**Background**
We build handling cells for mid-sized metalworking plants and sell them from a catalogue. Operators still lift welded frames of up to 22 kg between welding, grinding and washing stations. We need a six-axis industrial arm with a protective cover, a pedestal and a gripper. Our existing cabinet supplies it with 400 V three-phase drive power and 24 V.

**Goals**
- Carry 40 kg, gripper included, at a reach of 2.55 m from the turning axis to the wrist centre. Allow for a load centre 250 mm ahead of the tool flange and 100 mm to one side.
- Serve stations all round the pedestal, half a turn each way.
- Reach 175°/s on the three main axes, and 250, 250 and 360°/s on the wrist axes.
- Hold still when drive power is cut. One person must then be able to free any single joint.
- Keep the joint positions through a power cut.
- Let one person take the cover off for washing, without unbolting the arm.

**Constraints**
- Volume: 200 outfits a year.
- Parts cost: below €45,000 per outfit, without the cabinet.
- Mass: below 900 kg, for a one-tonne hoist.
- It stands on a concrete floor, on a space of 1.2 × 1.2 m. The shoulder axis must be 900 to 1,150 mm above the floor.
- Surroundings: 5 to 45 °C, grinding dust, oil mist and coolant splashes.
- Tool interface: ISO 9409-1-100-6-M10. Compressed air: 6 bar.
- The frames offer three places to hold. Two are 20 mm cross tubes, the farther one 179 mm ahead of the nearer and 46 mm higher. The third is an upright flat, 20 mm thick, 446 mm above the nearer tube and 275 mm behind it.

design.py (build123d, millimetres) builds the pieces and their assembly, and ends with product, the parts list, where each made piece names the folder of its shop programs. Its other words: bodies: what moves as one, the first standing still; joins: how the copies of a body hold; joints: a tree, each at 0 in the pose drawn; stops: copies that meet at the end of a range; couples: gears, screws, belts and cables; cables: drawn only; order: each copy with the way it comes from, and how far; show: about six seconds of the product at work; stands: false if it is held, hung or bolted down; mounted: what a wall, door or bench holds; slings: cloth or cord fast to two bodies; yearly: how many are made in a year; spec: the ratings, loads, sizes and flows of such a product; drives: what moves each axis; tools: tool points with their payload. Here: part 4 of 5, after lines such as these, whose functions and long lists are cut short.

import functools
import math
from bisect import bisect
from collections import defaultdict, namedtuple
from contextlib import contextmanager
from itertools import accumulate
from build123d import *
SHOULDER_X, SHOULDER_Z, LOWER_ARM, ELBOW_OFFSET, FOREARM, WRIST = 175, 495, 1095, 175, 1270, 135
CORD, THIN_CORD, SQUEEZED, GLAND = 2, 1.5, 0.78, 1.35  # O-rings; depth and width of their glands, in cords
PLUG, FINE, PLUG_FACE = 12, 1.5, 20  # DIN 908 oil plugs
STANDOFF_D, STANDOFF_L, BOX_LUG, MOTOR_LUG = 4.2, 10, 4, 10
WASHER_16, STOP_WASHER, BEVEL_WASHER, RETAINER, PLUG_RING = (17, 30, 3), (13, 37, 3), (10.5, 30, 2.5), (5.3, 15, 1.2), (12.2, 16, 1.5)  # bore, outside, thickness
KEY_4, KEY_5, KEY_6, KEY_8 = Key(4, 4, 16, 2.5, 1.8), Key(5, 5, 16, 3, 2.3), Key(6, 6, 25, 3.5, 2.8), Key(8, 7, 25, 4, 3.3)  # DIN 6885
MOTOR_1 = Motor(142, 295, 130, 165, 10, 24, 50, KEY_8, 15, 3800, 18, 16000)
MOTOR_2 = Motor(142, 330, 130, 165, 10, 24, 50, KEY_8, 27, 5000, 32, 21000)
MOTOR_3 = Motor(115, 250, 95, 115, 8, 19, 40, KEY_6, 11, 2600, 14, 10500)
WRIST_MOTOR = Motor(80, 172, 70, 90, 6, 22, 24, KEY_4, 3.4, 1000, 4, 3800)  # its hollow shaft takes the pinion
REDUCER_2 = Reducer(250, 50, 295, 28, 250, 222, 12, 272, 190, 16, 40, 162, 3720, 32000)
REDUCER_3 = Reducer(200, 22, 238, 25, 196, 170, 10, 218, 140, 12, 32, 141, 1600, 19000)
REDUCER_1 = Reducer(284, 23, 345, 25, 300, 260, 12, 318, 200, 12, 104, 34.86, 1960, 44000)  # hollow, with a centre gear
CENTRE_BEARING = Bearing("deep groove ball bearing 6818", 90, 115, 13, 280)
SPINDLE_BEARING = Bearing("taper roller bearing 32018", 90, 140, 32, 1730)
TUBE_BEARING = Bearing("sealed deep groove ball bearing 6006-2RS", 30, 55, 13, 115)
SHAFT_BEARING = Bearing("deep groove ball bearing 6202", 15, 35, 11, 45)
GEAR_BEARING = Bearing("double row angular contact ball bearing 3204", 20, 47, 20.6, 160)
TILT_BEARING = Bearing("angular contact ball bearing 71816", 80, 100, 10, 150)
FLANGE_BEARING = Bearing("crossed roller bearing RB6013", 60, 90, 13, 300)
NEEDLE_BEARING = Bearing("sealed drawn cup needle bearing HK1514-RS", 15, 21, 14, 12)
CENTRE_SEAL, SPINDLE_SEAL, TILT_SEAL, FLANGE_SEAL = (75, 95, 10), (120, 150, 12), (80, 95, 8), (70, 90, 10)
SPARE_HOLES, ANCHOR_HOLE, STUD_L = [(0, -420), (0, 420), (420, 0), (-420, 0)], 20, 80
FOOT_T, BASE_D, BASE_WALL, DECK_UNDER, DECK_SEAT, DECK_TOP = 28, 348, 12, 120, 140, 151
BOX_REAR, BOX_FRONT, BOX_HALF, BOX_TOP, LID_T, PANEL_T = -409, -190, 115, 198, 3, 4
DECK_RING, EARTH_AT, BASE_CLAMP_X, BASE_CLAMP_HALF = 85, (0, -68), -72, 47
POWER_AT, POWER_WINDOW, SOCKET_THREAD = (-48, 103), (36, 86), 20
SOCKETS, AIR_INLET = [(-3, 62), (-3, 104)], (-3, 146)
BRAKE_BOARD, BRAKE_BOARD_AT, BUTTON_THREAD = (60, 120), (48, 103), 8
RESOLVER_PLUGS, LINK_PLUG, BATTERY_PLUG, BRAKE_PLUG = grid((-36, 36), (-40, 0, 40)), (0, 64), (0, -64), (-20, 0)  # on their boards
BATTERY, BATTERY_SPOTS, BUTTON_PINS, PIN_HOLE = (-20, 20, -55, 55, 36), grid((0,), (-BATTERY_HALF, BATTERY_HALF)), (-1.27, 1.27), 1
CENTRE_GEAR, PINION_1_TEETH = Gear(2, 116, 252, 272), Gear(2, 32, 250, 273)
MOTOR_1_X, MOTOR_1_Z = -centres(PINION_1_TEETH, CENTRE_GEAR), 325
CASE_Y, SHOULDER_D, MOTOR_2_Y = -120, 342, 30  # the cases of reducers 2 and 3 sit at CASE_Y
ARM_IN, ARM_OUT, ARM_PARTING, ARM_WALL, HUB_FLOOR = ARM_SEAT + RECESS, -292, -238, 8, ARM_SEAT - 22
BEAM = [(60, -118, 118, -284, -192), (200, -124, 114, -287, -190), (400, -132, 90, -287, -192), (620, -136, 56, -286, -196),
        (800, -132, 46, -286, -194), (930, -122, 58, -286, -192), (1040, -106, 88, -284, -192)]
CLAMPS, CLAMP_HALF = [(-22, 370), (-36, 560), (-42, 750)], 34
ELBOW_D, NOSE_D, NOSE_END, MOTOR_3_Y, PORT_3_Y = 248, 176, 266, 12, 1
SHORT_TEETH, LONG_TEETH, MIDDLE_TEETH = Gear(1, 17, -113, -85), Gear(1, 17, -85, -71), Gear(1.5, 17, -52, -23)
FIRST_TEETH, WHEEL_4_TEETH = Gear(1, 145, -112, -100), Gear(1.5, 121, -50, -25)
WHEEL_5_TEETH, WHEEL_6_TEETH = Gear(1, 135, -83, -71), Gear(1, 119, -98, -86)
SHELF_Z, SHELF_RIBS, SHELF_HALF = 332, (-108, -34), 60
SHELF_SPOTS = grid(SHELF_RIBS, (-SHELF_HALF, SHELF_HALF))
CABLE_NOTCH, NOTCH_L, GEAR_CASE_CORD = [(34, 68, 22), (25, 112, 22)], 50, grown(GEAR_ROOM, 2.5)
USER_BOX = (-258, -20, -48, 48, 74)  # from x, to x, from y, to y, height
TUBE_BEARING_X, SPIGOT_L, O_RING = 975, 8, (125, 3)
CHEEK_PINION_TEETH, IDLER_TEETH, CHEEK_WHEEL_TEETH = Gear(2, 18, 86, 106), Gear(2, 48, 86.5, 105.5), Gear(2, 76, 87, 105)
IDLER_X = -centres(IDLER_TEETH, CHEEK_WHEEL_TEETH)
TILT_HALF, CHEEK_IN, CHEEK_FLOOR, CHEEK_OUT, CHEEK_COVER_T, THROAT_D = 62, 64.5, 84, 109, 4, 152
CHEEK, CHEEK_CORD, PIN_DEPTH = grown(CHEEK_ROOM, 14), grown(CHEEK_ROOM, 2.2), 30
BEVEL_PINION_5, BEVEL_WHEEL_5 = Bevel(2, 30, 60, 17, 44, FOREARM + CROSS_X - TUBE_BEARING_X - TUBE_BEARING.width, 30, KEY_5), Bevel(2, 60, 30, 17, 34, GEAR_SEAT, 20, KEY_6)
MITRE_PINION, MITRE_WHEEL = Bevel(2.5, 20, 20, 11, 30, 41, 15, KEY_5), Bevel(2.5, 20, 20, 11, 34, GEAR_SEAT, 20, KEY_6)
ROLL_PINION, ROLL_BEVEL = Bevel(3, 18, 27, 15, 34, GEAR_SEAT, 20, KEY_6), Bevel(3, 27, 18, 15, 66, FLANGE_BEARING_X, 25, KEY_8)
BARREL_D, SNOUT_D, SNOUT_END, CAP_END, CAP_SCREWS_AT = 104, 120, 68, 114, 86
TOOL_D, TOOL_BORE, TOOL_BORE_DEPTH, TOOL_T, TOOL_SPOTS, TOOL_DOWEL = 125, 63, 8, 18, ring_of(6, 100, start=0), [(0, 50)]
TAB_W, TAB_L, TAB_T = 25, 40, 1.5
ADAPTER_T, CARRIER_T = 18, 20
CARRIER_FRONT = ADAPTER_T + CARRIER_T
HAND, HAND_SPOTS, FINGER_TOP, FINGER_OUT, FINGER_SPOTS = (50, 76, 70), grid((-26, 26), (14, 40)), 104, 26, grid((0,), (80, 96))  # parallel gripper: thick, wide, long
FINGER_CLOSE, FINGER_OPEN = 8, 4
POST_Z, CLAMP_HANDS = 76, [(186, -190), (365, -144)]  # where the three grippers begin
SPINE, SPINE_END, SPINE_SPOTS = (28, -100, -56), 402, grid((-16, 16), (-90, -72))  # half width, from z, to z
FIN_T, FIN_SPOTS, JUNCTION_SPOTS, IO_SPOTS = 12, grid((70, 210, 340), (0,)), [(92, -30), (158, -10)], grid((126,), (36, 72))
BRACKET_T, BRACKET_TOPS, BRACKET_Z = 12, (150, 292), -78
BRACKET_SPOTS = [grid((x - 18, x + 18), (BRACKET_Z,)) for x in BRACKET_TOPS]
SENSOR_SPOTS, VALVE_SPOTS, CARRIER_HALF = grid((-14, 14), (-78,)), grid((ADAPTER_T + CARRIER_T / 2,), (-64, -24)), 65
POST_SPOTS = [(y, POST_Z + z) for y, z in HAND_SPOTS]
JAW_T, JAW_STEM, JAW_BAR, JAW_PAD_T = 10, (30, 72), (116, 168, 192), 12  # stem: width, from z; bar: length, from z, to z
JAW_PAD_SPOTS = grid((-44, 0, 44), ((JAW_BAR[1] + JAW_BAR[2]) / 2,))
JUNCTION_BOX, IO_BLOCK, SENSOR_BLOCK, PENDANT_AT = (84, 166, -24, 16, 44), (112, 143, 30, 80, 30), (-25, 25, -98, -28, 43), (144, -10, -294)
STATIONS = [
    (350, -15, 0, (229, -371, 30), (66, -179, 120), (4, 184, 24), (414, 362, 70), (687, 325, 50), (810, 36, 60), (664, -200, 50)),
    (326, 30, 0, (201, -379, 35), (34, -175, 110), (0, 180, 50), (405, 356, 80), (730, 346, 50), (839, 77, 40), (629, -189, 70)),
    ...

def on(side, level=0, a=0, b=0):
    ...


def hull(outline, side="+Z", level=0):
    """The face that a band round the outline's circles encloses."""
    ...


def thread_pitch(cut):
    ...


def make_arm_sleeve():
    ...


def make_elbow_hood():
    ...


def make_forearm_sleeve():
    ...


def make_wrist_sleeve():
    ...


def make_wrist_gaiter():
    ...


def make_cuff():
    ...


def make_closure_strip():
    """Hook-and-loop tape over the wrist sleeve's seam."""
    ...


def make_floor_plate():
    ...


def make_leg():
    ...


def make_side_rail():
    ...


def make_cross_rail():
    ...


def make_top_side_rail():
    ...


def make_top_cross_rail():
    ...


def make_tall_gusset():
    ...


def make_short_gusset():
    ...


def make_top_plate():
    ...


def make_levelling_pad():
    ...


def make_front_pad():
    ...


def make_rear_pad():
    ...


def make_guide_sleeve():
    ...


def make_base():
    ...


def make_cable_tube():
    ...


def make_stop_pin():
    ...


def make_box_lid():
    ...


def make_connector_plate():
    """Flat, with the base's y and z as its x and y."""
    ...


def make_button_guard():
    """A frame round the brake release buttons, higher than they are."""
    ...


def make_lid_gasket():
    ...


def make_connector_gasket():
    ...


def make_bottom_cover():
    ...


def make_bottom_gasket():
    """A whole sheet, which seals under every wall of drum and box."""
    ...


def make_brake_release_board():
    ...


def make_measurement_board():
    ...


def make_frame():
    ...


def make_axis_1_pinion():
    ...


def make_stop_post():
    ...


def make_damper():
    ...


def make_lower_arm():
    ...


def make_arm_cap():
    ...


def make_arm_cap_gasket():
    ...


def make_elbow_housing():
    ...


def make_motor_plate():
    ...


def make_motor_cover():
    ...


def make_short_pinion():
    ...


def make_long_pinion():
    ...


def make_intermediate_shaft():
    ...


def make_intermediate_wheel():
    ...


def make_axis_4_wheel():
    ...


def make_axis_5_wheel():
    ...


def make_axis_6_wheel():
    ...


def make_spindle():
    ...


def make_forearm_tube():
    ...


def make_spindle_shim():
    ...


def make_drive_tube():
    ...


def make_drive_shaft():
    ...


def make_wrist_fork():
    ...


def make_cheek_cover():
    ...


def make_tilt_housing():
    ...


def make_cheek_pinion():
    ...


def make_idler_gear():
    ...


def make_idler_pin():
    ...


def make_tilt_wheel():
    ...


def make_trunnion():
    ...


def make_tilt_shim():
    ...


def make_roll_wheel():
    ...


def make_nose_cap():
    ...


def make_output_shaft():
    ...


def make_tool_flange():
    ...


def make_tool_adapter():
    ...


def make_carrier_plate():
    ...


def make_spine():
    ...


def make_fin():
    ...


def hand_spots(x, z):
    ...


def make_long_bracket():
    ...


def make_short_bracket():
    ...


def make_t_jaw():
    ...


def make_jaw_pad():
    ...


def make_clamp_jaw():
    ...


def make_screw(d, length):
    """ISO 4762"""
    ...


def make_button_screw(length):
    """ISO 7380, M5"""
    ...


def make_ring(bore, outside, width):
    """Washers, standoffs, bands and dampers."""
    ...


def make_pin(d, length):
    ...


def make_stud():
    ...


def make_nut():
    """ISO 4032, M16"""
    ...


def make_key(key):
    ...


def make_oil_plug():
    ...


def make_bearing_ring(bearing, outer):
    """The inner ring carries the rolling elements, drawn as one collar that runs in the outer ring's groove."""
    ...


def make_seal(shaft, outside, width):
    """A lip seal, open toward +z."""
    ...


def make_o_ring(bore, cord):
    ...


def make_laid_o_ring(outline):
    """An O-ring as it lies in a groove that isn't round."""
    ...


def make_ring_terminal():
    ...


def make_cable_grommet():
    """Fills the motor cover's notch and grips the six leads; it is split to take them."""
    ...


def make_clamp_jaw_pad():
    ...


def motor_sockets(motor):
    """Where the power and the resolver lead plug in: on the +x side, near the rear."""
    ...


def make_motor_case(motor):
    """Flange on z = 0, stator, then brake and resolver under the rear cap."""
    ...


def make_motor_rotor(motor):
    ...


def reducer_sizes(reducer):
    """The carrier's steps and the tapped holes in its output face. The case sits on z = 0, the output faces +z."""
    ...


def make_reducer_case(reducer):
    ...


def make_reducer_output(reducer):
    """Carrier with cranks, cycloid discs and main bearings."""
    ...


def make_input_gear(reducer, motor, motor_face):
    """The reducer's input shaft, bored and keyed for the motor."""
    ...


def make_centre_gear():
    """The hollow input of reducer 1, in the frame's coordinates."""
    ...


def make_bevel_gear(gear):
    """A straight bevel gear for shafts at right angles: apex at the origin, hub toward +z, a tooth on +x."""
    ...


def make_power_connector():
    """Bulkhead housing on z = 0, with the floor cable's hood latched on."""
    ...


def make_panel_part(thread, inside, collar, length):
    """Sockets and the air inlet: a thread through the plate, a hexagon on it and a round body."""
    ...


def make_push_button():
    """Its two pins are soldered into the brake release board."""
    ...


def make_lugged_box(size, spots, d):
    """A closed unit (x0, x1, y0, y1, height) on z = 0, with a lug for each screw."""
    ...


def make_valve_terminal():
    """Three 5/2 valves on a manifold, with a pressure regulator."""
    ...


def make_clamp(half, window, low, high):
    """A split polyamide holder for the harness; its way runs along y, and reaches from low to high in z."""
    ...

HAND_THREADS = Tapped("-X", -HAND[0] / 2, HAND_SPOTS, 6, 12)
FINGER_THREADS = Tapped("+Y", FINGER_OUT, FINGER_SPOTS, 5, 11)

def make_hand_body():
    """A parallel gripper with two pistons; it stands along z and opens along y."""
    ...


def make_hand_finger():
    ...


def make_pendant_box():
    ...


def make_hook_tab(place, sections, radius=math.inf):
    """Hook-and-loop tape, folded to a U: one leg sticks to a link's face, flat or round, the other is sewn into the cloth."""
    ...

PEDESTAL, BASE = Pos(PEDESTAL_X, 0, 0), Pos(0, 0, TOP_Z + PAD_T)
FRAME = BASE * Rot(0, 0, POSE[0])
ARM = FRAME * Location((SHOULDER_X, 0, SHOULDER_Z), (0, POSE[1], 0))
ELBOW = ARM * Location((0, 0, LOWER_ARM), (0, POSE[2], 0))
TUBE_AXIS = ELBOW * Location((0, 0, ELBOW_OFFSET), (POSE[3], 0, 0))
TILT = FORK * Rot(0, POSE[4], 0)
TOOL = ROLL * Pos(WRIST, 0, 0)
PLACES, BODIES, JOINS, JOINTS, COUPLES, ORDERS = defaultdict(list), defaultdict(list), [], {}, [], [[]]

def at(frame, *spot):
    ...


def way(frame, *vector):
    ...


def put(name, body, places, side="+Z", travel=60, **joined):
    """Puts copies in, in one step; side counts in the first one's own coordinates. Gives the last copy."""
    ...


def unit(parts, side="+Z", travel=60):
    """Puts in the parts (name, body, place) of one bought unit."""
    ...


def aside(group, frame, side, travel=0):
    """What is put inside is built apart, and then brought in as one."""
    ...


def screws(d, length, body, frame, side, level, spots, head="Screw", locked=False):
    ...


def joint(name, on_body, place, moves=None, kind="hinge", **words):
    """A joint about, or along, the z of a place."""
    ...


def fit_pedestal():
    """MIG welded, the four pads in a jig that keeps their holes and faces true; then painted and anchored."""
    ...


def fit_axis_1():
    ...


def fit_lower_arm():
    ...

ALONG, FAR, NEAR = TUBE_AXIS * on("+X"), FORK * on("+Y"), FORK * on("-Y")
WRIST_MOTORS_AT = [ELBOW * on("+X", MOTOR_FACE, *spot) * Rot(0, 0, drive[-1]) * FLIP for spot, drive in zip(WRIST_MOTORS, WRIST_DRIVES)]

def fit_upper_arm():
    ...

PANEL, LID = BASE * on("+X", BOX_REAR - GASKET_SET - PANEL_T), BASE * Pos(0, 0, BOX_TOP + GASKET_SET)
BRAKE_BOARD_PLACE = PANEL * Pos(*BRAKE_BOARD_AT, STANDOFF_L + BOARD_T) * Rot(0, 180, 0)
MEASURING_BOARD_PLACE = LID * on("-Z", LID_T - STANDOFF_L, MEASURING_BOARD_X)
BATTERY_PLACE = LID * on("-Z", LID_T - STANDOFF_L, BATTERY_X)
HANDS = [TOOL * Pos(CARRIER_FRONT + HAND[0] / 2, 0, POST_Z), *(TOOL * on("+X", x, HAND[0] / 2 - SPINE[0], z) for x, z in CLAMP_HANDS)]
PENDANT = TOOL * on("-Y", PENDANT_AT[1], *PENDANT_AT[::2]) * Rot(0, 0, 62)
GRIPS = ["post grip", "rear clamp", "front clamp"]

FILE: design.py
def fit_hand(grip, place):
    sides = [(grip, place), (grip + " mate", place * Rot(0, 0, 180))]
    with aside(grip, place, "+Z" if grip == GRIPS[0] else "+X", 40):
        _, finger, mate = unit([("Gripper body", "flange", place), ("Gripper finger", *sides[0]), ("Gripper counter finger", *sides[1])])
        for body, side in sides:
            post = grip == GRIPS[0]
            if post:
                put("Jaw pad", body, side)
                put("T jaw", body, side, "+Y")
            else:
                with aside(body + " jaw", side, "+Y", 60):
                    put("Clamp jaw pad", body, side, "-Y", glue=put("Clamp jaw", body, side))
            screws(5, 12 if post else 20, body, side, "+Y", FINGER_OUT + (JAW_T - 5 if post else JAW_T), FINGER_SPOTS, locked=True)
            if post:
                screws(5, 16, body, side, "+Y", FINGER_OUT + JAW_T - 5, JAW_PAD_SPOTS, locked=True)
            joint(body, "flange", side * on("+Y", 0, 0, HAND[2]), kind="slide", range=[-FINGER_CLOSE, FINGER_OPEN])
    COUPLES.append({"follows": grip + " mate", "drive": grip, "ratio": 1, "between": [mate, finger], "unit": True})


def fit_gripper():
    put("Dowel", "flange", [TOOL * on("+X", -10, *spot) for spot in TOOL_DOWEL], press="Tool flange-1")
    put("Tool adapter", "flange", TOOL * on("+X"))
    with aside("gripper", TOOL, "+X", 40):
        put("Carrier plate", "flange", TOOL)
        put("Spine", "flange", TOOL, "+X")
        screws(8, 35, "flange", TOOL, "-X", ADAPTER_T, SPINE_SPOTS)
        put("Fin", "flange", TOOL, "+X", 400)
        screws(6, 55, "flange", TOOL, "-Z", SPINE[1], FIN_SPOTS)
        fit_hand(GRIPS[0], HANDS[0])
        screws(6, 30, "flange", TOOL, "-X", ADAPTER_T, POST_SPOTS)
        for name, spots, grip, place, start in zip(("Long bracket", "Short bracket"), BRACKET_SPOTS, GRIPS[1:], HANDS[1:], CLAMP_HANDS):
            put(name, "flange", TOOL, "-Y")
            screws(8, 25, "flange", TOOL, "-Y", -SPINE[0] - BRACKET_T, spots)
            fit_hand(grip, place)
            screws(6, 20, "flange", TOOL, "-Y", -SPINE[0] - BRACKET_T, hand_spots(*start))
    screws(10, 45, "flange", TOOL, "+X", CARRIER_FRONT - 10, TOOL_SPOTS)
    for name, side, level, spots in (("Junction box", "-Y", -FIN_T / 2, JUNCTION_SPOTS), ("Input module", "-Y", -FIN_T / 2, IO_SPOTS), ("Part sensor", "+X", SPINE_END, SENSOR_SPOTS)):
        put(name, "flange", TOOL * on(side, level))
        screws(5, 12, "flange", TOOL * on(side, level), "+Z", BOX_LUG, spots, locked=True)
    put("Valve terminal", "flange", TOOL, "-Y")
    screws(5, 20, "flange", TOOL, "-Y", -CARRIER_HALF - 10, VALVE_SPOTS, locked=True)
    put("Pendant switch box", "pendant", PENDANT)
    joint("pendant", "flange", PENDANT * on("+X", 71, 20), kind="ball", slack=True)


HOOK_TABS = {"Frame hook tab": ("frame", "Axis 1 motor-1", FRAME * on("-X", MOTOR_1_X - MOTOR_1.square / 2, 0, STATIONS[6][1]), ["sleeve"]),
             "Arm hook tab": ("lower arm", "Lower arm-1", ARM * on("-Y", BEAM[4][3], -48, STATIONS[16][1] - SHOULDER_Z), ["sleeve", "hood"]),
             "Elbow hook tab": ("elbow", "User connection box-1", ELBOW * Pos(-160, 0, SHELF_Z + USER_BOX[4]), ["hood"]),
             "Wrist hook tab": ("forearm", "Cheek cover-1", FAR * Pos(IDLER_X, 0, CHEEK_OUT + CHEEK_COVER_T), ["wrist"]),
             "Cuff hook tab": ("wrist", "Nose cap-1", TILT * Pos(SNOUT_END + 1 + TAB_L / 2, 0, SNOUT_D / 2), ["cuff"], SNOUT_D / 2)}


def fit_cover():
    """The sections are sewn end to end into a body part and a wrist part, which are wrapped on and held by hook tabs on the moving links."""
    def wrap(name, body, place, **joined):
        put(name, body, place, **joined)
        ORDERS[-1][-1] = {"put": ORDERS[-1][-1]["put"], "in_place": "wound"}

    for name, (body, link, place, *_) in HOOK_TABS.items():
        put(name, body, place, glue=link)
    wrap("Arm sleeve", "frame", FRAME, sew=["Frame hook tab-1", "Arm hook tab-1"])
    wrap("Elbow hood", "elbow", FRAME, sew=["Arm hook tab-1", "Elbow hook tab-1"])
    wrap("Wrist sleeve", "forearm", TUBE_AXIS, sew="Wrist hook tab-1")
    wrap("Wrist gaiter", "forearm", TUBE_AXIS, sew="Wrist sleeve-1")
    wrap("Cuff", "wrist", TUBE_AXIS, sew=["Wrist gaiter-1", "Cuff hook tab-1"])
    wrap("Closure strip", "wrist", TUBE_AXIS, sew=["Wrist sleeve-1", "Wrist gaiter-1", "Cuff-1"])
    wrap("Forearm sleeve", "elbow", FRAME, sew="Elbow hood-1")


fit_pedestal()
fit_axis_1()
fit_lower_arm()
fit_upper_arm()
fit_gripper()
fit_cover()

# ---- Cables and hoses. A stop on a cable's way is (body, place, point, heading)
CABLES, POWER_LEAD, SIGNAL_LEAD, USER_LEAD, HOSE = [], 10, 7, 8, 6
X, Y, Z = Vector(1, 0, 0), Vector(0, 1, 0), Vector(0, 0, 1)
# The harness: out of the box, through the base's clamp, up through axis 1, in a free loop over motor 2, through the clamps of the lower arm and
# in a second loop round the elbow's drum. The loops are as long as axis 2 needs at 150 degrees and axis 3 at 75
# The bundle's sleeve, which also fills the mouth of the cable tube, and the plugs on the leads' ends are left out
TRUNK = [("base", BASE, (-215, 0, 55), X), ("base", BASE, (BASE_CLAMP_X + 12, 0, 55), X), ("base", BASE, (0, 0, 125), Z), ("frame", FRAME, (0, 0, 305), Z),
         ("frame", FRAME, (-30, 52, 440), Z), ("frame", FRAME, (-60, 200, 545), (0.25, 0.75, 0.6), (-0.5, 0.6, -0.6)), ("frame", FRAME, (90, 245, 600), X),
         ("frame", FRAME, (240, 150, 605), (0, -1, 0.2), (0.8, 0.1, 0.6)), ("frame", FRAME, (220, 48, 672), (-0.2, -0.8, 0.6), (0.6, 0.4, 0.7)),
         ("frame", FRAME, (185, -80, 735), (-0.2, -0.8, 0.6), (0.3, 0.5, 0.8)),
         *(("lower arm", ARM, (x, ARM_IN + 31, z), Z) for x, z in CLAMPS), ("elbow", ELBOW, (-40, -75, -205), (-0.6, 0.75, 0.2)), ("elbow", ELBOW, (-160, 115, -80), (-0.3, 0.1, 1))]


def lane(stops, across, deep):
    """The harness's stops, moved aside to one cable's place in the bundle. A fifth word says which way is across, if not y."""
    for body, place, middle, heading, *side in stops:
        down = Vector(heading).cross(Vector(*side) if side else Y).normalized()
        yield body, place, Vector(middle) + down.cross(Vector(heading)).normalized() * across + down * deep, heading


def cable(d, *stops, finish="black rubber"):
    CABLES.append({"d": d, "finish": finish, "through": [[body, at(place, *spot), way(place, *Vector(heading).normalized())] for body, place, spot, heading in stops]})


def motor_leads(k, body, place, size, stops, lanes, turn_in):
    """Power and resolver lead of one motor; the angled sockets face the flange. turn_in gives the stops between the harness and the last run."""
    starts = [("base", PANEL, (POWER_AT[0] + 16 * (k % 2) - 8, POWER_AT[1] + 20 * (k // 2) - 20, 22), Z), ("base", MEASURING_BOARD_PLACE, (*RESOLVER_PLUGS[k], 8), Z)]
    for d, start, spot, (x, y, z) in zip((POWER_LEAD, SIGNAL_LEAD), starts, lanes, motor_sockets(size)):
        cable(d, start, *lane(TRUNK[:stops], *spot), *turn_in(*spot), (body, place, (x - 6, y, z - 45), Z), (body, place, (x - 6, y, z - 0.07 * size.square - 3), Z))


def into_motor_cover(across, deep):
    """The leads of motor 6, whose sockets lie just over the grommet, turn off sooner."""
    inside = ((-177, 39, 88), (-0.3, -0.25, 1)) if deep > 0 else ((-178, 38, 105), (-0.15, -0.15, 1))
    return lane([("elbow", ELBOW, (-176, 42, 50), Z), ("elbow", ELBOW, *inside)], across, deep)


motor_leads(0, "frame", PLACES["Axis 1 motor"][0], MOTOR_1, 5, [(5.5, 23), (-5.5, 23)], lambda *_: [])
motor_leads(1, "frame", PLACES["Axis 2 motor"][0], MOTOR_2, 4, [(27, 0), (16.5, 0)], lambda across, _: [("frame", FRAME, (30, 110, 380 + 2 * across), (0.5, 1, 0.6))])
motor_leads(2, "elbow", PLACES["Axis 3 motor"][0], MOTOR_3, len(TRUNK), [(16.5, -12), (5.5, -12)], lambda *_: [])
for k, deep in enumerate((0, -12, 12)):
    motor_leads(3 + k, "elbow", WRIST_MOTORS_AT[k], WRIST_MOTOR, len(TRUNK), [(-5.5, deep), (-16.5, deep)], into_motor_cover)
cable(SIGNAL_LEAD, ("base", PANEL, (*SOCKETS[0], 10), Z), ("base", BASE, (-335, -45, 100), (0.3, -0.6, 1)), ("base", MEASURING_BOARD_PLACE, (*LINK_PLUG, 8), -Z))
for aside_by, finish in ((-1.25, "red rubber"), (1.25, "black rubber")):
    cable(2, ("base", BATTERY_PLACE, (0, 4 * aside_by - 40, BATTERY[4]), Z), ("base", BASE, (-285, 55 - 4 * aside_by, 125), -X),
          ("base", MEASURING_BOARD_PLACE, (BATTERY_PLUG[0] + aside_by, BATTERY_PLUG[1], 7), -Z), finish=finish)
cable(5, ("base", PANEL, (POWER_AT[0], POWER_AT[1] - 36, 22), Z), ("base", BASE, (-215, -48, 60), X), ("base", BASE, (-85, -66, 80), (1, -0.1, 0.4)),
      ("base", BASE, (EARTH_AT[0] - 18, EARTH_AT[1], DECK_UNDER - 3.5), X), finish="#7ab51d rubber")
cable(POWER_LEAD, ("base", PANEL, (POWER_AT[0], POWER_AT[1] + 36, 22), Z), ("base", BASE, (-345, 10, 130), Y), ("base", BRAKE_BOARD_PLACE, (*BRAKE_PLUG, -6), Z))
cable(22, ("base", PANEL, (POWER_AT[0], POWER_AT[1] - 58, -48), -Y), ("base", BASE, (-470, -85, -62), (0.1, -0.45, -0.9)), ("base", BASE, (-405, -108, -160), (0.55, 0.1, -0.8)),
      ("base", BASE, (-365, -10, -340), (-0.1, 0.5, -0.9)), ("base", BASE, (-432, 130, -482), (-0.6, 0.75, -0.35)), ("base", BASE, (-510, 260, -523), (-0.55, 0.8, 0)))
# The tool's lead and hose run outside the forearm; with them on, axes 4 and 6 together get about half a turn each way
for k, (start, finish, end) in enumerate((((*SOCKETS[1], 10), "black rubber", ("flange", TOOL, (96, -42, JUNCTION_BOX[2]), Z)),
                                          ((*AIR_INLET, 10), "black rubber", ("flange", TOOL, (20, -70, -74), Z)))):
    shift = 11 * k
    cable(USER_LEAD, ("base", PANEL, start, Z), *lane(TRUNK, 5.5 + shift, 12), ("elbow", ELBOW, (-190 + shift, 165, 50), (0, 0.5, 1)), ("elbow", ELBOW, (-190 + shift, 196, 175), Z),
          ("elbow", ELBOW, (-190 + shift, 130, 325), (0, -0.7, 0.7)), ("elbow", ELBOW, (-190 + shift, USER_BOX[3], 365), -Y), finish=finish)
    cable(USER_LEAD, ("elbow", ELBOW, (USER_BOX[1], 14 + shift, 350), X), ("elbow", ELBOW, (280, 66 + shift, 268 - shift), (1, 0.1, -0.25)), ("elbow", ELBOW, (600, 72, 212 - shift), (1, 0, -0.1)),
          ("forearm", TUBE_AXIS, (860, 84, 4 - shift), (1, 0.15, 0)), ("forearm", TUBE_AXIS, (980, 128, -10 - shift), (1, 0.3, -0.3)), ("forearm", TUBE_AXIS, (1150, 130 - shift, -110), (1, -0.3, -0.6)),
          ("flange", TOOL, (-110, 45 - shift, -182), (1, -0.45, 0.05)), ("flange", TOOL, (20 - 4 * shift, -50 - shift, -142 - shift), (1, -0.3, 0.7)), end, finish=finish)
for y, dz, finish in ((-84, -10, "black rubber"), (-98, 10, "black rubber")):
    cable(HOSE, ("flange", TOOL, (64, y, -34), X), ("flange", TOOL, (92, y, 10), Z), ("flange", TOOL, (63 + dz, -66, 84), (-0.2, 0.7, 0.6)), ("flange", TOOL, (63 + dz, -HAND[1] / 2, 96), Y), finish=finish)
    for valve, (x, z), bow in zip((-53, -43.5), CLAMP_HANDS, ((150, -112), (315, -48))):
        cable(HOSE, ("flange", TOOL, (64, y, valve), X), ("flange", TOOL, (bow[0], y + 22, bow[1] + dz), (1, 0, -0.5)), ("flange", TOOL, (x + 54, -70, z + 25 + dz), (0.6, 0.2, -1)),
              ("flange", TOOL, (x + 62, -SPINE[0], z + dz), Y), finish="#1f5fc0 rubber" if dz > 0 and z == CLAMP_HANDS[1][1] else finish)
cable(5, ("flange", TOOL, (JUNCTION_BOX[1], -36, 2), X), ("flange", TOOL, (290, -22, -36), (1, 0, -0.2)), ("flange", TOOL, (SPINE_END, -14, -42), X))
cable(4, ("flange", TOOL, (100, -24, JUNCTION_BOX[3]), Z), ("flange", TOOL, (98, -24, 42), Z), ("flange", TOOL, (IO_BLOCK[0] + 2, -24, 58), X))
cable(4, ("flange", TOOL, (JUNCTION_BOX[0], -40, 0), -X), ("flange", TOOL, (68, -62, -4), -Y), ("flange", TOOL, (60, -78, -30), -Z))
cable(HOSE, ("flange", TOOL, (125, -42, JUNCTION_BOX[2]), -Z), ("flange", TOOL, (122, -54, -110), (0.1, 0, -1)), ("flange", TOOL, (160, -18, -185), (0.3, 0.5, -1)), ("pendant", PENDANT, (71, 20, 0), -X))

if __name__ == "__main__":
    assembly = Compound(children=[
        *[place * piece for piece in [make_floor_plate()] for place in PLACES["Floor plate"]],  # Floor plate
        *[place * piece for piece in [make_leg()] for place in PLACES["Leg"]],  # Leg
        *[place * piece for piece in [make_side_rail()] for place in PLACES["Side rail"]],  # Side rail
        *[place * piece for piece in [make_top_side_rail()] for place in PLACES["Top side rail"]],  # Top side rail
        *[place * piece for piece in [make_cross_rail()] for place in PLACES["Cross rail"]],  # Cross rail
        *[place * piece for piece in [make_top_cross_rail()] for place in PLACES["Top cross rail"]],  # Top cross rail
        *[place * piece for piece in [make_tall_gusset()] for place in PLACES["Tall gusset"]],  # Tall gusset
        *[place * piece for piece in [make_short_gusset()] for place in PLACES["Short gusset"]],  # Short gusset
        *[place * piece for piece in [make_levelling_pad()] for place in PLACES["Levelling pad"]],  # Levelling pad
        *[place * piece for piece in [make_top_plate()] for place in PLACES["Top plate"]],  # Top plate
        *[place * piece for piece in [make_front_pad()] for place in PLACES["Front pad"]],  # Front pad
        *[place * piece for piece in [make_rear_pad()] for place in PLACES["Rear pad"]],  # Rear pad
        *[place * piece for piece in [make_stud()] for place in PLACES["Anchor stud"]],  # Anchor stud
        *[place * piece for piece in [make_ring(*WASHER_16)] for place in PLACES["Anchor washer"]],  # Anchor washer
        *[place * piece for piece in [make_nut()] for place in PLACES["Anchor nut"]],  # Anchor nut
        *[place * piece for piece in [make_guide_sleeve()] for place in PLACES["Guide sleeve"]],  # Guide sleeve
        *[place * piece for piece in [make_base()] for place in PLACES["Base"]],  # Base
        *[place * piece for piece in [make_connector_gasket()] for place in PLACES["Connector gasket"]],  # Connector gasket
        *[place * piece for piece in [make_lid_gasket()] for place in PLACES["Lid gasket"]],  # Lid gasket
        *[place * piece for piece in [make_connector_plate()] for place in PLACES["Connector plate"]],  # Connector plate
        *[place * piece for piece in [make_ring(3, STANDOFF_D, STANDOFF_L)] for place in PLACES["Standoff"]],  # Standoff
        *[place * piece for piece in [make_power_connector()] for place in PLACES["Power connector"]],  # Power connector
        *[place * piece for piece in [make_panel_part(SOCKET_THREAD, 14, 27, 24)] for place in PLACES["Signal socket"]],  # Signal socket
        *[place * piece for piece in [make_panel_part(PLUG, 14, 17, 20)] for place in PLACES["Air inlet"]],  # Air inlet
        *[place * piece for piece in [make_push_button()] for place in PLACES["Brake release button"]],  # Brake release button
        *[place * piece for piece in [make_button_guard()] for place in PLACES["Button guard"]],  # Button guard
        *[place * piece for piece in [make_screw(4, 10)] for place in PLACES["Screw M4x10"]],  # Screw M4x10
        *[place * piece for piece in [make_brake_release_board()] for place in PLACES["Brake release board"]],  # Brake release board
        *[place * piece for piece in [make_screw(3, 10)] for place in PLACES["Screw M3x10 with thread lock"]],  # Screw M3x10 with thread lock
        *[place * piece for piece in [make_button_screw(12)] for place in PLACES["Button screw M5x12"]],  # Button screw M5x12
        *[place * piece for piece in [make_box_lid()] for place in PLACES["Box lid"]],  # Box lid
        *[place * piece for piece in [make_measurement_board()] for place in PLACES["Measurement board"]],  # Measurement board
        *[place * piece for piece in [make_lugged_box(BATTERY, BATTERY_SPOTS, 3)] for place in PLACES["Battery"]],  # Battery
        *[place * piece for piece in [make_cable_tube()] for place in PLACES["Cable tube"]],  # Cable tube
        *[place * piece for piece in [make_stop_pin()] for place in PLACES["Stop pin"]],  # Stop pin
        *[place * piece for piece in [make_ring(*STOP_WASHER)] for place in PLACES["Stop washer"]],  # Stop washer
        *[place * piece for piece in [make_screw(12, 20)] for place in PLACES["Screw M12x20 with thread lock"]],  # Screw M12x20 with thread lock
        *[place * piece for piece in [make_o_ring(85, 2)] for place in PLACES["O-ring 85x2"]],  # O-ring 85x2
        *[place * piece for piece in [make_frame()] for place in PLACES["Frame"]],  # Frame
        *[place * piece for piece in [make_seal(*CENTRE_SEAL)] for place in PLACES["Cable tube seal"]],  # Cable tube seal
        *[place * piece for piece in [make_bearing_ring(CENTRE_BEARING, outer=True)] for place in PLACES["Centre bearing outer ring"]],  # Centre bearing outer ring
        *[place * piece for piece in [make_bearing_ring(CENTRE_BEARING, outer=False)] for place in PLACES["Centre bearing inner ring"]],  # Centre bearing inner ring
        *[place * piece for piece in [make_o_ring(284, 2)] for place in PLACES["O-ring 284x2"]],  # O-ring 284x2
        *[place * piece for piece in [make_reducer_case(REDUCER_1)] for place in PLACES["Axis 1 reducer case"]],  # Axis 1 reducer case
        *[place * piece for piece in [make_reducer_output(REDUCER_1)] for place in PLACES["Axis 1 reducer output"]],  # Axis 1 reducer output
        *[place * piece for piece in [make_centre_gear()] for place in PLACES["Axis 1 centre gear"]],  # Axis 1 centre gear
        *[place * piece for piece in [make_screw(12, 45)] for place in PLACES["Screw M12x45"]],  # Screw M12x45
        *[place * piece for piece in [make_screw(12, 40)] for place in PLACES["Screw M12x40"]],  # Screw M12x40
        *[place * piece for piece in [make_clamp(BASE_CLAMP_HALF, 68, 35, 85)] for place in PLACES["Base harness clamp"]],  # Base harness clamp
        *[place * piece for piece in [make_screw(8, 20)] for place in PLACES["Screw M8x20"]],  # Screw M8x20
        *[place * piece for piece in [make_ring_terminal()] for place in PLACES["Earth terminal"]],  # Earth terminal
        *[place * piece for piece in [make_screw(6, 12)] for place in PLACES["Screw M6x12"]],  # Screw M6x12
        *[place * piece for piece in [make_bottom_gasket()] for place in PLACES["Bottom gasket"]],  # Bottom gasket
        *[place * piece for piece in [make_bottom_cover()] for place in PLACES["Bottom cover"]],  # Bottom cover
        *[place * piece for piece in [make_screw(16, 55)] for place in PLACES["Screw M16x55"]],  # Screw M16x55
        *[place * piece for piece in [make_o_ring(130, 2)] for place in PLACES["O-ring 130x2"]],  # O-ring 130x2

        *[place * piece for piece in [make_motor_case(MOTOR_1)] for place in PLACES["Axis 1 motor"]],  # Axis 1 motor
        *[place * piece for piece in [make_motor_rotor(MOTOR_1)] for place in PLACES["Axis 1 motor rotor"]],  # Axis 1 motor rotor
        *[place * piece for piece in [make_axis_1_pinion()] for place in PLACES["Axis 1 pinion"]],  # Axis 1 pinion
        *[place * piece for piece in [make_screw(10, 30)] for place in PLACES["Screw M10x30"]],  # Screw M10x30
        *[place * piece for piece in [make_ring(*PLUG_RING)] for place in PLACES["Plug sealing ring"]],  # Plug sealing ring
        *[place * piece for piece in [make_oil_plug()] for place in PLACES["Oil plug"]],  # Oil plug
        *[place * piece for piece in [make_o_ring(250, 2)] for place in PLACES["O-ring 250x2"]],  # O-ring 250x2
        *[place * piece for piece in [make_reducer_case(REDUCER_2)] for place in PLACES["Axis 2 reducer case"]],  # Axis 2 reducer case
        *[place * piece for piece in [make_reducer_output(REDUCER_2)] for place in PLACES["Axis 2 reducer output"]],  # Axis 2 reducer output
        *[place * piece for piece in [make_screw(12, 50)] for place in PLACES["Screw M12x50"]],  # Screw M12x50
        *[place * piece for piece in [make_motor_case(MOTOR_2)] for place in PLACES["Axis 2 motor"]],  # Axis 2 motor
        *[place * piece for piece in [make_motor_rotor(MOTOR_2)] for place in PLACES["Axis 2 motor rotor"]],  # Axis 2 motor rotor
        *[place * piece for piece in [make_input_gear(REDUCER_2, MOTOR_2, MOTOR_2_Y)] for place in PLACES["Axis 2 input gear"]],  # Axis 2 input gear
        *[place * piece for piece in [make_stop_post()] for place in PLACES["Stop post"]],  # Stop post
        *[place * piece for piece in [make_damper()] for place in PLACES["Damper"]],  # Damper
        *[place * piece for piece in [make_screw(12, 80)] for place in PLACES["Screw M12x80"]],  # Screw M12x80
        *[place * piece for piece in [make_lower_arm()] for place in PLACES["Lower arm"]],  # Lower arm
        *[place * piece for piece in [make_clamp(CLAMP_HALF, 42, 8, 54)] for place in PLACES["Harness clamp"]],  # Harness clamp
        *[place * piece for piece in [make_screw(8, 25)] for place in PLACES["Screw M8x25"]],  # Screw M8x25
        *[place * piece for piece in [make_elbow_housing()] for place in PLACES["Elbow housing"]],  # Elbow housing
        *[place * piece for piece in [make_bearing_ring(SPINDLE_BEARING, outer=True)] for place in PLACES["Spindle bearing outer ring"]],  # Spindle bearing outer ring
        *[place * piece for piece in [make_bearing_ring(SPINDLE_BEARING, outer=False)] for place in PLACES["Spindle bearing inner ring"]],  # Spindle bearing inner ring
        *[place * piece for piece in [make_seal(*SPINDLE_SEAL)] for place in PLACES["Spindle seal"]],  # Spindle seal
        *[place * piece for piece in [make_bearing_ring(SHAFT_BEARING, outer=True)] for place in PLACES["Shaft bearing outer ring"]],  # Shaft bearing outer ring
        *[place * piece for piece in [make_bearing_ring(SHAFT_BEARING, outer=False)] for place in PLACES["Shaft bearing inner ring"]],  # Shaft bearing inner ring
        *[place * piece for piece in [make_spindle()] for place in PLACES["Spindle"]],  # Spindle
        *[place * piece for piece in [make_spindle_shim()] for place in PLACES["Spindle shim"]],  # Spindle shim
        *[place * piece for piece in [make_axis_4_wheel()] for place in PLACES["Axis 4 wheel"]],  # Axis 4 wheel
        *[place * piece for piece in [make_screw(8, 40)] for place in PLACES["Screw M8x40"]],  # Screw M8x40
        *[place * piece for piece in [make_bearing_ring(TUBE_BEARING, outer=True)] for place in PLACES["Drive tube bearing outer ring"]],  # Drive tube bearing outer ring
        *[place * piece for piece in [make_bearing_ring(TUBE_BEARING, outer=False)] for place in PLACES["Drive tube bearing inner ring"]],  # Drive tube bearing inner ring
        *[place * piece for piece in [make_o_ring(110, 2)] for place in PLACES["O-ring 110x2"]],  # O-ring 110x2
        *[place * piece for piece in [make_forearm_tube()] for place in PLACES["Forearm tube"]],  # Forearm tube
        *[place * piece for piece in [make_screw(10, 40)] for place in PLACES["Screw M10x40"]],  # Screw M10x40
        *[place * piece for piece in [make_o_ring(*O_RING)] for place in PLACES["Wrist O-ring"]],  # Wrist O-ring
        *[place * piece for piece in [make_drive_tube()] for place in PLACES["Drive tube"]],  # Drive tube
        *[place * piece for piece in [make_bearing_ring(NEEDLE_BEARING, outer=True)] for place in PLACES["Needle bearing outer ring"]],  # Needle bearing outer ring
        *[place * piece for piece in [make_bearing_ring(NEEDLE_BEARING, outer=False)] for place in PLACES["Needle bearing inner ring"]],  # Needle bearing inner ring
        *[place * piece for piece in [make_key(KEY_5)] for place in PLACES["Key 5x16"]],  # Key 5x16
        *[place * piece for piece in [make_axis_5_wheel()] for place in PLACES["Axis 5 wheel"]],  # Axis 5 wheel
        *[place * piece for piece in [make_bevel_gear(BEVEL_PINION_5)] for place in PLACES["Axis 5 bevel pinion"]],  # Axis 5 bevel pinion
        *[place * piece for piece in [make_drive_shaft()] for place in PLACES["Drive shaft"]],  # Drive shaft
        *[place * piece for piece in [make_axis_6_wheel()] for place in PLACES["Axis 6 wheel"]],  # Axis 6 wheel
        *[place * piece for piece in [make_bevel_gear(MITRE_PINION)] for place in PLACES["Mitre pinion"]],  # Mitre pinion
        *[place * piece for piece in [make_intermediate_shaft()] for place in PLACES["Intermediate shaft"]],  # Intermediate shaft
        *[place * piece for piece in [make_intermediate_wheel()] for place in PLACES["Intermediate wheel"]],  # Intermediate wheel
        *[place * piece for piece in [make_pin(8, 20)] for place in PLACES["Dowel"]],  # Dowel
        *[place * piece for piece in [make_motor_plate()] for place in PLACES["Motor plate"]],  # Motor plate
        *[place * piece for piece in [make_laid_o_ring(GEAR_CASE_CORD)] for place in PLACES["Gear case O-ring"]],  # Gear case O-ring
        *[place * piece for piece in [make_screw(8, 30)] for place in PLACES["Screw M8x30"]],  # Screw M8x30
        *[place * piece for piece in [make_wrist_fork()] for place in PLACES["Wrist fork"]],  # Wrist fork
        *[place * piece for piece in [make_bevel_gear(BEVEL_WHEEL_5)] for place in PLACES["Axis 5 bevel wheel"]],  # Axis 5 bevel wheel
        *[place * piece for piece in [make_cheek_pinion()] for place in PLACES["Cheek pinion"]],  # Cheek pinion
        *[place * piece for piece in [make_bearing_ring(GEAR_BEARING, outer=True)] for place in PLACES["Gear bearing outer ring"]],  # Gear bearing outer ring
        *[place * piece for piece in [make_bearing_ring(GEAR_BEARING, outer=False)] for place in PLACES["Gear bearing inner ring"]],  # Gear bearing inner ring
        *[place * piece for piece in [make_key(KEY_6)] for place in PLACES["Key 6x25"]],  # Key 6x25
        *[place * piece for piece in [make_bevel_gear(MITRE_WHEEL)] for place in PLACES["Mitre wheel"]],  # Mitre wheel
        *[place * piece for piece in [make_ring(*RETAINER)] for place in PLACES["Bearing retainer"]],  # Bearing retainer
        *[place * piece for piece in [make_button_screw(12)] for place in PLACES["Button screw M5x12 with thread lock"]],  # Button screw M5x12 with thread lock
        *[place * piece for piece in [make_tilt_housing()] for place in PLACES["Tilt housing"]],  # Tilt housing
        *[place * piece for piece in [make_o_ring(74, 1.5)] for place in PLACES["O-ring 74x1.5"]],  # O-ring 74x1.5
        *[place * piece for piece in [make_bevel_gear(ROLL_PINION)] for place in PLACES["Roll pinion"]],  # Roll pinion
        *[place * piece for piece in [make_seal(*TILT_SEAL)] for place in PLACES["Tilt seal"]],  # Tilt seal
        *[place * piece for piece in [make_bearing_ring(TILT_BEARING, outer=True)] for place in PLACES["Tilt bearing outer ring"]],  # Tilt bearing outer ring
        *[place * piece for piece in [make_bearing_ring(TILT_BEARING, outer=False)] for place in PLACES["Tilt bearing inner ring"]],  # Tilt bearing inner ring
        *[place * piece for piece in [make_tilt_wheel()] for place in PLACES["Tilt wheel"]],  # Tilt wheel
        *[place * piece for piece in [make_trunnion()] for place in PLACES["Trunnion"]],  # Trunnion
        *[place * piece for piece in [make_tilt_shim()] for place in PLACES["Tilt shim"]],  # Tilt shim
        *[place * piece for piece in [make_roll_wheel()] for place in PLACES["Roll wheel"]],  # Roll wheel
        *[place * piece for piece in [make_screw(6, 35)] for place in PLACES["Screw M6x35"]],  # Screw M6x35
        *[place * piece for piece in [make_idler_pin()] for place in PLACES["Idler pin"]],  # Idler pin
        *[place * piece for piece in [make_idler_gear()] for place in PLACES["Idler gear"]],  # Idler gear
        *[place * piece for piece in [make_laid_o_ring(CHEEK_CORD)] for place in PLACES["Cheek O-ring"]],  # Cheek O-ring
        *[place * piece for piece in [make_cheek_cover()] for place in PLACES["Cheek cover"]],  # Cheek cover
        *[place * piece for piece in [make_output_shaft()] for place in PLACES["Output shaft"]],  # Output shaft
        *[place * piece for piece in [make_bearing_ring(FLANGE_BEARING, outer=True)] for place in PLACES["Flange bearing outer ring"]],  # Flange bearing outer ring
        *[place * piece for piece in [make_bearing_ring(FLANGE_BEARING, outer=False)] for place in PLACES["Flange bearing inner ring"]],  # Flange bearing inner ring
        *[place * piece for piece in [make_key(KEY_8)] for place in PLACES["Key 8x25"]],  # Key 8x25
        *[place * piece for piece in [make_bevel_gear(ROLL_BEVEL)] for place in PLACES["Roll bevel wheel"]],  # Roll bevel wheel
        *[place * piece for piece in [make_ring(*BEVEL_WASHER)] for place in PLACES["Bevel washer"]],  # Bevel washer
        *[place * piece for piece in [make_screw(10, 20)] for place in PLACES["Screw M10x20 with thread lock"]],  # Screw M10x20 with thread lock
        *[place * piece for piece in [make_o_ring(90, 2)] for place in PLACES["O-ring 90x2"]],  # O-ring 90x2
        *[place * piece for piece in [make_nose_cap()] for place in PLACES["Nose cap"]],  # Nose cap
        *[place * piece for piece in [make_screw(6, 30)] for place in PLACES["Screw M6x30"]],  # Screw M6x30
        *[place * piece for piece in [make_seal(*FLANGE_SEAL)] for place in PLACES["Flange seal"]],  # Flange seal
        *[place * piece for piece in [make_tool_flange()] for place in PLACES["Tool flange"]],  # Tool flange
        *[place * piece for piece in [make_screw(8, 35)] for place in PLACES["Screw M8x35"]],  # Screw M8x35
        *[place * piece for piece in [make_o_ring(70, 2)] for place in PLACES["O-ring 70x2"]],  # O-ring 70x2
        *[place * piece for piece in [make_short_pinion()] for place in PLACES["Short pinion"]],  # Short pinion
        *[place * piece for piece in [make_key(KEY_4)] for place in PLACES["Key 4x16"]],  # Key 4x16
        *[place * piece for piece in [make_motor_case(WRIST_MOTOR)] for place in PLACES["Wrist motor"]],  # Wrist motor
        *[place * piece for piece in [make_motor_rotor(WRIST_MOTOR)] for place in PLACES["Wrist motor rotor"]],  # Wrist motor rotor
        *[place * piece for piece in [make_screw(6, 20)] for place in PLACES["Screw M6x20"]],  # Screw M6x20
        *[place * piece for piece in [make_long_pinion()] for place in PLACES["Long pinion"]],  # Long pinion
        *[place * piece for piece in [make_o_ring(200, 2)] for place in PLACES["O-ring 200x2"]],  # O-ring 200x2
        *[place * piece for piece in [make_o_ring(95, 2)] for place in PLACES["O-ring 95x2"]],  # O-ring 95x2
        *[place * piece for piece in [make_reducer_case(REDUCER_3)] for place in PLACES["Axis 3 reducer case"]],  # Axis 3 reducer case
        *[place * piece for piece in [make_reducer_output(REDUCER_3)] for place in PLACES["Axis 3 reducer output"]],  # Axis 3 reducer output
        *[place * piece for piece in [make_screw(10, 45)] for place in PLACES["Screw M10x45"]],  # Screw M10x45
        *[place * piece for piece in [make_motor_case(MOTOR_3)] for place in PLACES["Axis 3 motor"]],  # Axis 3 motor
        *[place * piece for piece in [make_motor_rotor(MOTOR_3)] for place in PLACES["Axis 3 motor rotor"]],  # Axis 3 motor rotor
        *[place * piece for piece in [make_input_gear(REDUCER_3, MOTOR_3, MOTOR_3_Y)] for place in PLACES["Axis 3 input gear"]],  # Axis 3 input gear
        *[place * piece for piece in [make_arm_cap_gasket()] for place in PLACES["Arm cap gasket"]],  # Arm cap gasket
        *[place * piece for piece in [make_arm_cap()] for place in PLACES["Arm cap"]],  # Arm cap
        *[place * piece for piece in [make_motor_cover()] for place in PLACES["Motor cover"]],  # Motor cover
        *[place * piece for piece in [make_cable_grommet()] for place in PLACES["Cable grommet"]],  # Cable grommet
        *[place * piece for piece in [make_screw(5, 16)] for place in PLACES["Screw M5x16 with thread lock"]],  # Screw M5x16 with thread lock
        *[place * piece for piece in [make_lugged_box(USER_BOX, SHELF_SPOTS, 8)] for place in PLACES["User connection box"]],  # User connection box
        *[place * piece for piece in [make_tool_adapter()] for place in PLACES["Tool adapter"]],  # Tool adapter
        *[place * piece for piece in [make_carrier_plate()] for place in PLACES["Carrier plate"]],  # Carrier plate
        *[place * piece for piece in [make_spine()] for place in PLACES["Spine"]],  # Spine
        *[place * piece for piece in [make_fin()] for place in PLACES["Fin"]],  # Fin
        *[place * piece for piece in [make_screw(6, 55)] for place in PLACES["Screw M6x55"]],  # Screw M6x55
        *[place * piece for piece in [make_hand_body()] for place in PLACES["Gripper body"]],  # Gripper body
        *[place * piece for piece in [make_hand_finger()] for place in PLACES["Gripper finger"]],  # Gripper finger
        *[place * piece for piece in [make_hand_finger()] for place in PLACES["Gripper counter finger"]],  # Gripper counter finger
        *[place * piece for piece in [make_jaw_pad()] for place in PLACES["Jaw pad"]],  # Jaw pad
        *[place * piece for piece in [make_t_jaw()] for place in PLACES["T jaw"]],  # T jaw
        *[place * piece for piece in [make_screw(5, 12)] for place in PLACES["Screw M5x12 with thread lock"]],  # Screw M5x12 with thread lock
        *[place * piece for piece in [make_long_bracket()] for place in PLACES["Long bracket"]],  # Long bracket
        *[place * piece for piece in [make_clamp_jaw()] for place in PLACES["Clamp jaw"]],  # Clamp jaw
        *[place * piece for piece in [make_clamp_jaw_pad()] for place in PLACES["Clamp jaw pad"]],  # Clamp jaw pad
        *[place * piece for piece in [make_screw(5, 20)] for place in PLACES["Screw M5x20 with thread lock"]],  # Screw M5x20 with thread lock
        *[place * piece for piece in [make_short_bracket()] for place in PLACES["Short bracket"]],  # Short bracket
        *[place * piece for piece in [make_lugged_box(JUNCTION_BOX, JUNCTION_SPOTS, 5)] for place in PLACES["Junction box"]],  # Junction box
        *[place * piece for piece in [make_lugged_box(IO_BLOCK, IO_SPOTS, 5)] for place in PLACES["Input module"]],  # Input module
        *[place * piece for piece in [make_lugged_box(SENSOR_BLOCK, SENSOR_SPOTS, 5)] for place in PLACES["Part sensor"]],  # Part sensor
        *[place * piece for piece in [make_valve_terminal()] for place in PLACES["Valve terminal"]],  # Valve terminal
        *[place * piece for piece in [make_pendant_box()] for place in PLACES["Pendant switch box"]],  # Pendant switch box

        *[place * piece for piece in [make_hook_tab(*HOOK_TABS["Frame hook tab"][2:])] for place in PLACES["Frame hook tab"]],  # Frame hook tab
        *[place * piece for piece in [make_hook_tab(*HOOK_TABS["Arm hook tab"][2:])] for place in PLACES["Arm hook tab"]],  # Arm hook tab
        *[place * piece for piece in [make_hook_tab(*HOOK_TABS["Elbow hook tab"][2:])] for place in PLACES["Elbow hook tab"]],  # Elbow hook tab
        *[place * piece for piece in [make_hook_tab(*HOOK_TABS["Wrist hook tab"][2:])] for place in PLACES["Wrist hook tab"]],  # Wrist hook tab
        *[place * piece for piece in [make_hook_tab(*HOOK_TABS["Cuff hook tab"][2:])] for place in PLACES["Cuff hook tab"]],  # Cuff hook tab

        *[place * piece for piece in [make_arm_sleeve()] for place in PLACES["Arm sleeve"]],  # Arm sleeve
        *[place * piece for piece in [make_elbow_hood()] for place in PLACES["Elbow hood"]],  # Elbow hood
        *[place * piece for piece in [make_wrist_sleeve()] for place in PLACES["Wrist sleeve"]],  # Wrist sleeve
        *[place * piece for piece in [make_wrist_gaiter()] for place in PLACES["Wrist gaiter"]],  # Wrist gaiter
        *[place * piece for piece in [make_cuff()] for place in PLACES["Cuff"]],  # Cuff
        *[place * piece for piece in [make_closure_strip()] for place in PLACES["Closure strip"]],  # Closure strip
        *[place * piece for piece in [make_forearm_sleeve()] for place in PLACES["Forearm sleeve"]],  # Forearm sleeve
    ])

STEEL, IRON, ALU, CAST_ALU, GEAR_STEEL, SHAFT_STEEL = "mild steel S235", "ductile iron", "aluminium 6061-T6", "aluminium A356", "case-hardening steel 16MnCr5", "alloy steel 42CrMo4"
BLUE, PAINT, ORANGE = "#1565b8 paint", "#e8650f paint", "#f4511e fabric"
# A356 castings are heat-treated to T6 before they are machined
MADE = [
    (STEEL, BLUE, "Floor plate, Leg, Side rail, Top side rail, Cross rail, Top cross rail, Tall gusset, Short gusset, Levelling pad, Top plate, Front pad, Rear pad"),
    (IRON, PAINT, "Base, Frame, Lower arm, Forearm tube, Tilt housing"), (IRON, "steel", "Spindle"),
    (CAST_ALU, PAINT, "Elbow housing, Motor cover, Wrist fork"), (ALU, PAINT, "Motor plate, Cheek cover, Arm cap, Box lid, Bottom cover, Button guard"),
    ("rubber NBR", "black rubber", "Damper, Lid gasket, Connector gasket, Bottom gasket, Arm cap gasket"), ("stainless steel 304", "steel", "Spindle shim, Tilt shim"),
    (STEEL, "zinc steel", "Connector plate, Cable tube"), (SHAFT_STEEL, "steel", "Guide sleeve, Stop pin, Stop post, Drive tube, Drive shaft, Idler pin, Trunnion, Output shaft, Tool flange"),
    (GEAR_STEEL, "steel", "Axis 1 pinion, Short pinion, Long pinion, Intermediate shaft, Intermediate wheel, Axis 4 wheel, Axis 5 wheel, Axis 6 wheel, Cheek pinion, "
                          "Idler gear, Tilt wheel, Roll wheel"),
    (ALU, "aluminium", "Nose cap, Tool adapter, Carrier plate, Spine, Fin, Long bracket, Short bracket, T jaw"),
    ("steel C45", "blackened steel", "Clamp jaw"), ("phenolic laminate", "#8a5a36 plastic", "Jaw pad"), ("FR4", "green plastic", "Brake release board, Measurement board"),
    ("fabric", ORANGE, "Arm sleeve, Elbow hood, Forearm sleeve, Wrist sleeve, Wrist gaiter, Cuff")]
PIECES = {name: {"folder": name.lower().replace(" ", "_"), "material": material, "finish": finish} for material, finish, names in MADE for name in names.split(", ")}


def buy(name, catalogue, material=None, grams=None, finish=None, **words):
    PIECES[name] = {"bought": catalogue, **{word: value for word, value in (("material", material), ("grams", grams), ("finish", finish)) if value}, **words}


def threads(cut):
    return [{"male": False, "d": cut.d, "pitch": thread_pitch(cut), "from": at(on(cut.side, cut.level, *spot), 0, 0, 0), "to": at(on(cut.side, cut.level, *spot), 0, 0, -cut.depth)}
            for spot in cut.spots]


def male(d, pitch, start, end):
    return [{"male": True, "d": d, "pitch": pitch, "from": [0, 0, start], "to": [0, 0, end]}]


# Socket head screws are class 12.9
for name in PLACES:
    if name.startswith("Screw"):
        buy(name, "ISO4762 " + name.split()[1], finish="blackened steel")
    elif name.startswith("Button screw"):
        buy(name, "ISO7380 " + name.split()[2])
    elif name.startswith("O-ring"):
        buy(name, "ORING " + name.split()[1])
for name, outline in (("Gear case O-ring", GEAR_CASE_CORD), ("Cheek O-ring", CHEEK_CORD)):
    buy(name, f"O-ring {hull(outline).outer_wire().length / math.pi - THIN_CORD:.0f} x {THIN_CORD}, nbr", "rubber NBR", 1.7, "black rubber")
for size in (KEY_4, KEY_5, KEY_6, KEY_8):
    buy(f"Key {size.width}x{size.length}", f"parallel key DIN6885 A {size.width} x {size.height} x {size.length}, steel C45", "steel C45", round(math.prod(size[:3]) * 0.0074, 1))
# Bearings, motors, reducers and grippers are bought whole; each is listed as its fixed and its moving parts, which share its mass
for name, size in (("Centre", CENTRE_BEARING), ("Spindle", SPINDLE_BEARING), ("Drive tube", TUBE_BEARING), ("Shaft", SHAFT_BEARING), ("Gear", GEAR_BEARING),
                   ("Tilt", TILT_BEARING), ("Flange", FLANGE_BEARING), ("Needle", NEEDLE_BEARING)):
    for ring in ("outer", "inner"):
        buy(f"{name} bearing {ring} ring", f"{size.kind}, {size.bore} x {size.outside} x {size.width}", "bearing steel 100Cr6", size.grams / 2, "steel")
for name, size in (("Cable tube", CENTRE_SEAL), ("Spindle", SPINDLE_SEAL), ("Tilt", TILT_SEAL), ("Flange", FLANGE_SEAL)):
    buy(f"{name} seal", "rotary shaft seal {} x {} x {}, type A, nbr".format(*size), "rubber NBR", round(size[0] * size[2] / 20), "black rubber")
for name, size in (("Axis 1", MOTOR_1), ("Axis 2", MOTOR_2), ("Axis 3", MOTOR_3), ("Wrist", WRIST_MOTOR)):
    for part, share, finish in (("motor", 0.72, "black paint"), ("motor rotor", 0.28, "steel")):
        buy(f"{name} {part}", f"AC servo motor {size.square} mm, {size.watts} W, {size.torque} N m, 400 V, with shaft seal, resolver and 24 V brake {size.brake} N m", STEEL, round(share * size.grams), finish)
for k, size in enumerate((REDUCER_1, REDUCER_2, REDUCER_3), 1):
    kind = f"{'hollow ' * (k == 1)}cycloidal reducer, ratio {size.ratio}, {size.rated} N m, with main bearings and seal"
    buy(f"Axis {k} reducer case", kind, STEEL, 0.42 * size.grams, "blackened steel")
    buy(f"Axis {k} reducer output", kind, STEEL, (0.46 if k == 1 else 0.55) * size.grams, "steel", threads=threads(reducer_sizes(size)[1]))
    buy(f"Axis {k} {'centre' if k == 1 else 'input'} gear", kind, GEAR_STEEL, (0.12 if k == 1 else 0.03) * size.grams, "steel")
for name, size, grams in (("Axis 5 bevel pinion", BEVEL_PINION_5, 380), ("Axis 5 bevel wheel", BEVEL_WHEEL_5, 760), ("Mitre pinion", MITRE_PINION, 160),
                          ("Mitre wheel", MITRE_WHEEL, 250), ("Roll pinion", ROLL_PINION, 260), ("Roll bevel wheel", ROLL_BEVEL, 710)):
    buy(name, f"bevel gear, module {size.module}, {size.teeth} teeth, bore {size.bore} ground to fit, with keyway, case-hardened and ground", GEAR_STEEL, grams, "steel")
buy("Anchor stud", f"ROD M16x{STUD_L}")
buy("Anchor washer", "ISO7089 M16", finish="blackened steel")
buy("Anchor nut", "ISO4032 M16", finish="blackened steel")
buy("Dowel", "ISO2338 8x20")
buy("Standoff", f"STANDOFF M3x{STANDOFF_L}")
buy("Wrist O-ring", "ORING {}x{}".format(*O_RING))
buy("Bearing retainer", "large or penny washer ISO7093 M5, 15 x 1.2, zinc steel", STEEL, 1.5, "zinc steel")
buy("Plug sealing ring", "flat sealing ring DIN 7603 12 x 16 x 1.5, copper, for M12", "copper", 1.1, "copper")
buy("Stop washer", "large or penny washer ISO7093 M12, 37 x 3, zinc steel", STEEL, 22, "zinc steel")
buy("Bevel washer", "large or penny washer ISO7093 M10, 30 x 2.5, zinc steel", STEEL, 12, "zinc steel")
buy("Oil plug", "screw plug DIN908 M12x1.5, steel, hexagon socket 6", STEEL, 13.4, "zinc steel", threads=male(PLUG, FINE, -2.25, -12))
buy("Harness clamp", "split polyamide harness holder 42 x 46", "PA6-GF30", 60, "black plastic")
buy("Base harness clamp", "split polyamide harness holder 68 x 50", "PA6-GF30", 130, "black plastic")
buy("Cable grommet", "split rubber cable entry 44 x 50 for six leads", "rubber NBR", 24, "black rubber")
buy("Earth terminal", "ring terminal M6 for 6 mm2, tinned copper", "copper", 3, "zinc steel")
buy("Clamp jaw pad", "self-adhesive grip tape 20 x 2, nbr", "rubber NBR", 1.2, "black rubber")
buy("Power connector", "heavy-duty modular connector 16B, 9 poles 40 A, 12 poles 10 A and earth, 400 V, with hood", "aluminium A380", 520, "dark grey paint")
buy("Signal socket", "circular socket M20, 12 poles, keyed, IP67", "brass C360", 60, "chrome", threads=male(SOCKET_THREAD, FINE, 0, -14))
buy("Air inlet", "bulkhead push-in fitting M12x1.5, 8 mm hose", "brass C360", 30, "chrome", threads=male(PLUG, FINE, 0, -14))
buy("Brake release button", "push-button switch M8x1, normally open, 24 V 0.1 A, IP67, with solder pins", "brass C360", 6, "black plastic", threads=male(BUTTON_THREAD, 1, 0, -PANEL_T))
buy("Battery", "lithium primary battery pack 7.2 V 17 Ah, with fuse, protection and plug", "PA6", 260, "black plastic")
buy("User connection box", "junction box 240 x 96 x 74, IP67, with terminals and air bulkhead", "aluminium A380", 1400, "light grey paint")
buy("Junction box", "terminal box 82 x 40 x 44, IP65", "PA6", 120, "#b9b7b6 plastic")
buy("Input module", "sensor distributor 4 x M8, 24 V", "PA6", 70, "#f0762a plastic")
buy("Part sensor", "optical distance sensor 24 V", "PA6", 140, "black plastic")
buy("Valve terminal", "valve terminal, three bistable 5/2 solenoid valves 24 V 1 W, with pressure regulator", "aluminium A380", 380, "#a9a9a9 paint")
buy("Pendant switch box", "pendant push-button box 24 V, IP65", "PC", 160, "#a8a4a4 plastic")
for name in HOOK_TABS:
    buy(name, "self-adhesive hook-and-loop tape 25 mm", "fabric", 2, ORANGE)
buy("Closure strip", "hook-and-loop tape 25 mm", "fabric", 15, "#e8dce0 fabric")
GRIPPER = "parallel gripper, double-acting air cylinder of 40 mm bore with rack and pinion, stroke 12 per finger, 6 bar, with position sensors and a pilot-operated check valve in the closing port"
buy("Gripper body", GRIPPER, ALU, 620, "#2b2b2d paint", threads=threads(HAND_THREADS))
for name in ("Gripper finger", "Gripper counter finger"):
    buy(name, GRIPPER, SHAFT_STEEL, 140, "steel", threads=threads(FINGER_THREADS))

# Motor turns to one turn of each axis; at full speed the motors make 2500 to 4700 turns a minute
RATIOS = [REDUCER_1.ratio * CENTRE_GEAR.teeth / PINION_1_TEETH.teeth, REDUCER_2.ratio, REDUCER_3.ratio,
          WHEEL_4_TEETH.teeth / MIDDLE_TEETH.teeth * FIRST_TEETH.teeth / SHORT_TEETH.teeth,
          CHEEK_WHEEL_TEETH.teeth / CHEEK_PINION_TEETH.teeth * BEVEL_WHEEL_5.teeth / BEVEL_PINION_5.teeth * WHEEL_5_TEETH.teeth / LONG_TEETH.teeth,
          ROLL_BEVEL.teeth / ROLL_PINION.teeth * CHEEK_WHEEL_TEETH.teeth / CHEEK_PINION_TEETH.teeth * WHEEL_6_TEETH.teeth / SHORT_TEETH.teeth]
MOTORS = [(f"Axis {k} motor", 1, size, 0.85) for k, size in enumerate((MOTOR_1, MOTOR_2, MOTOR_3), 1)] + [("Wrist motor", n, WRIST_MOTOR, 0.9) for n in (1, 2, 3)]
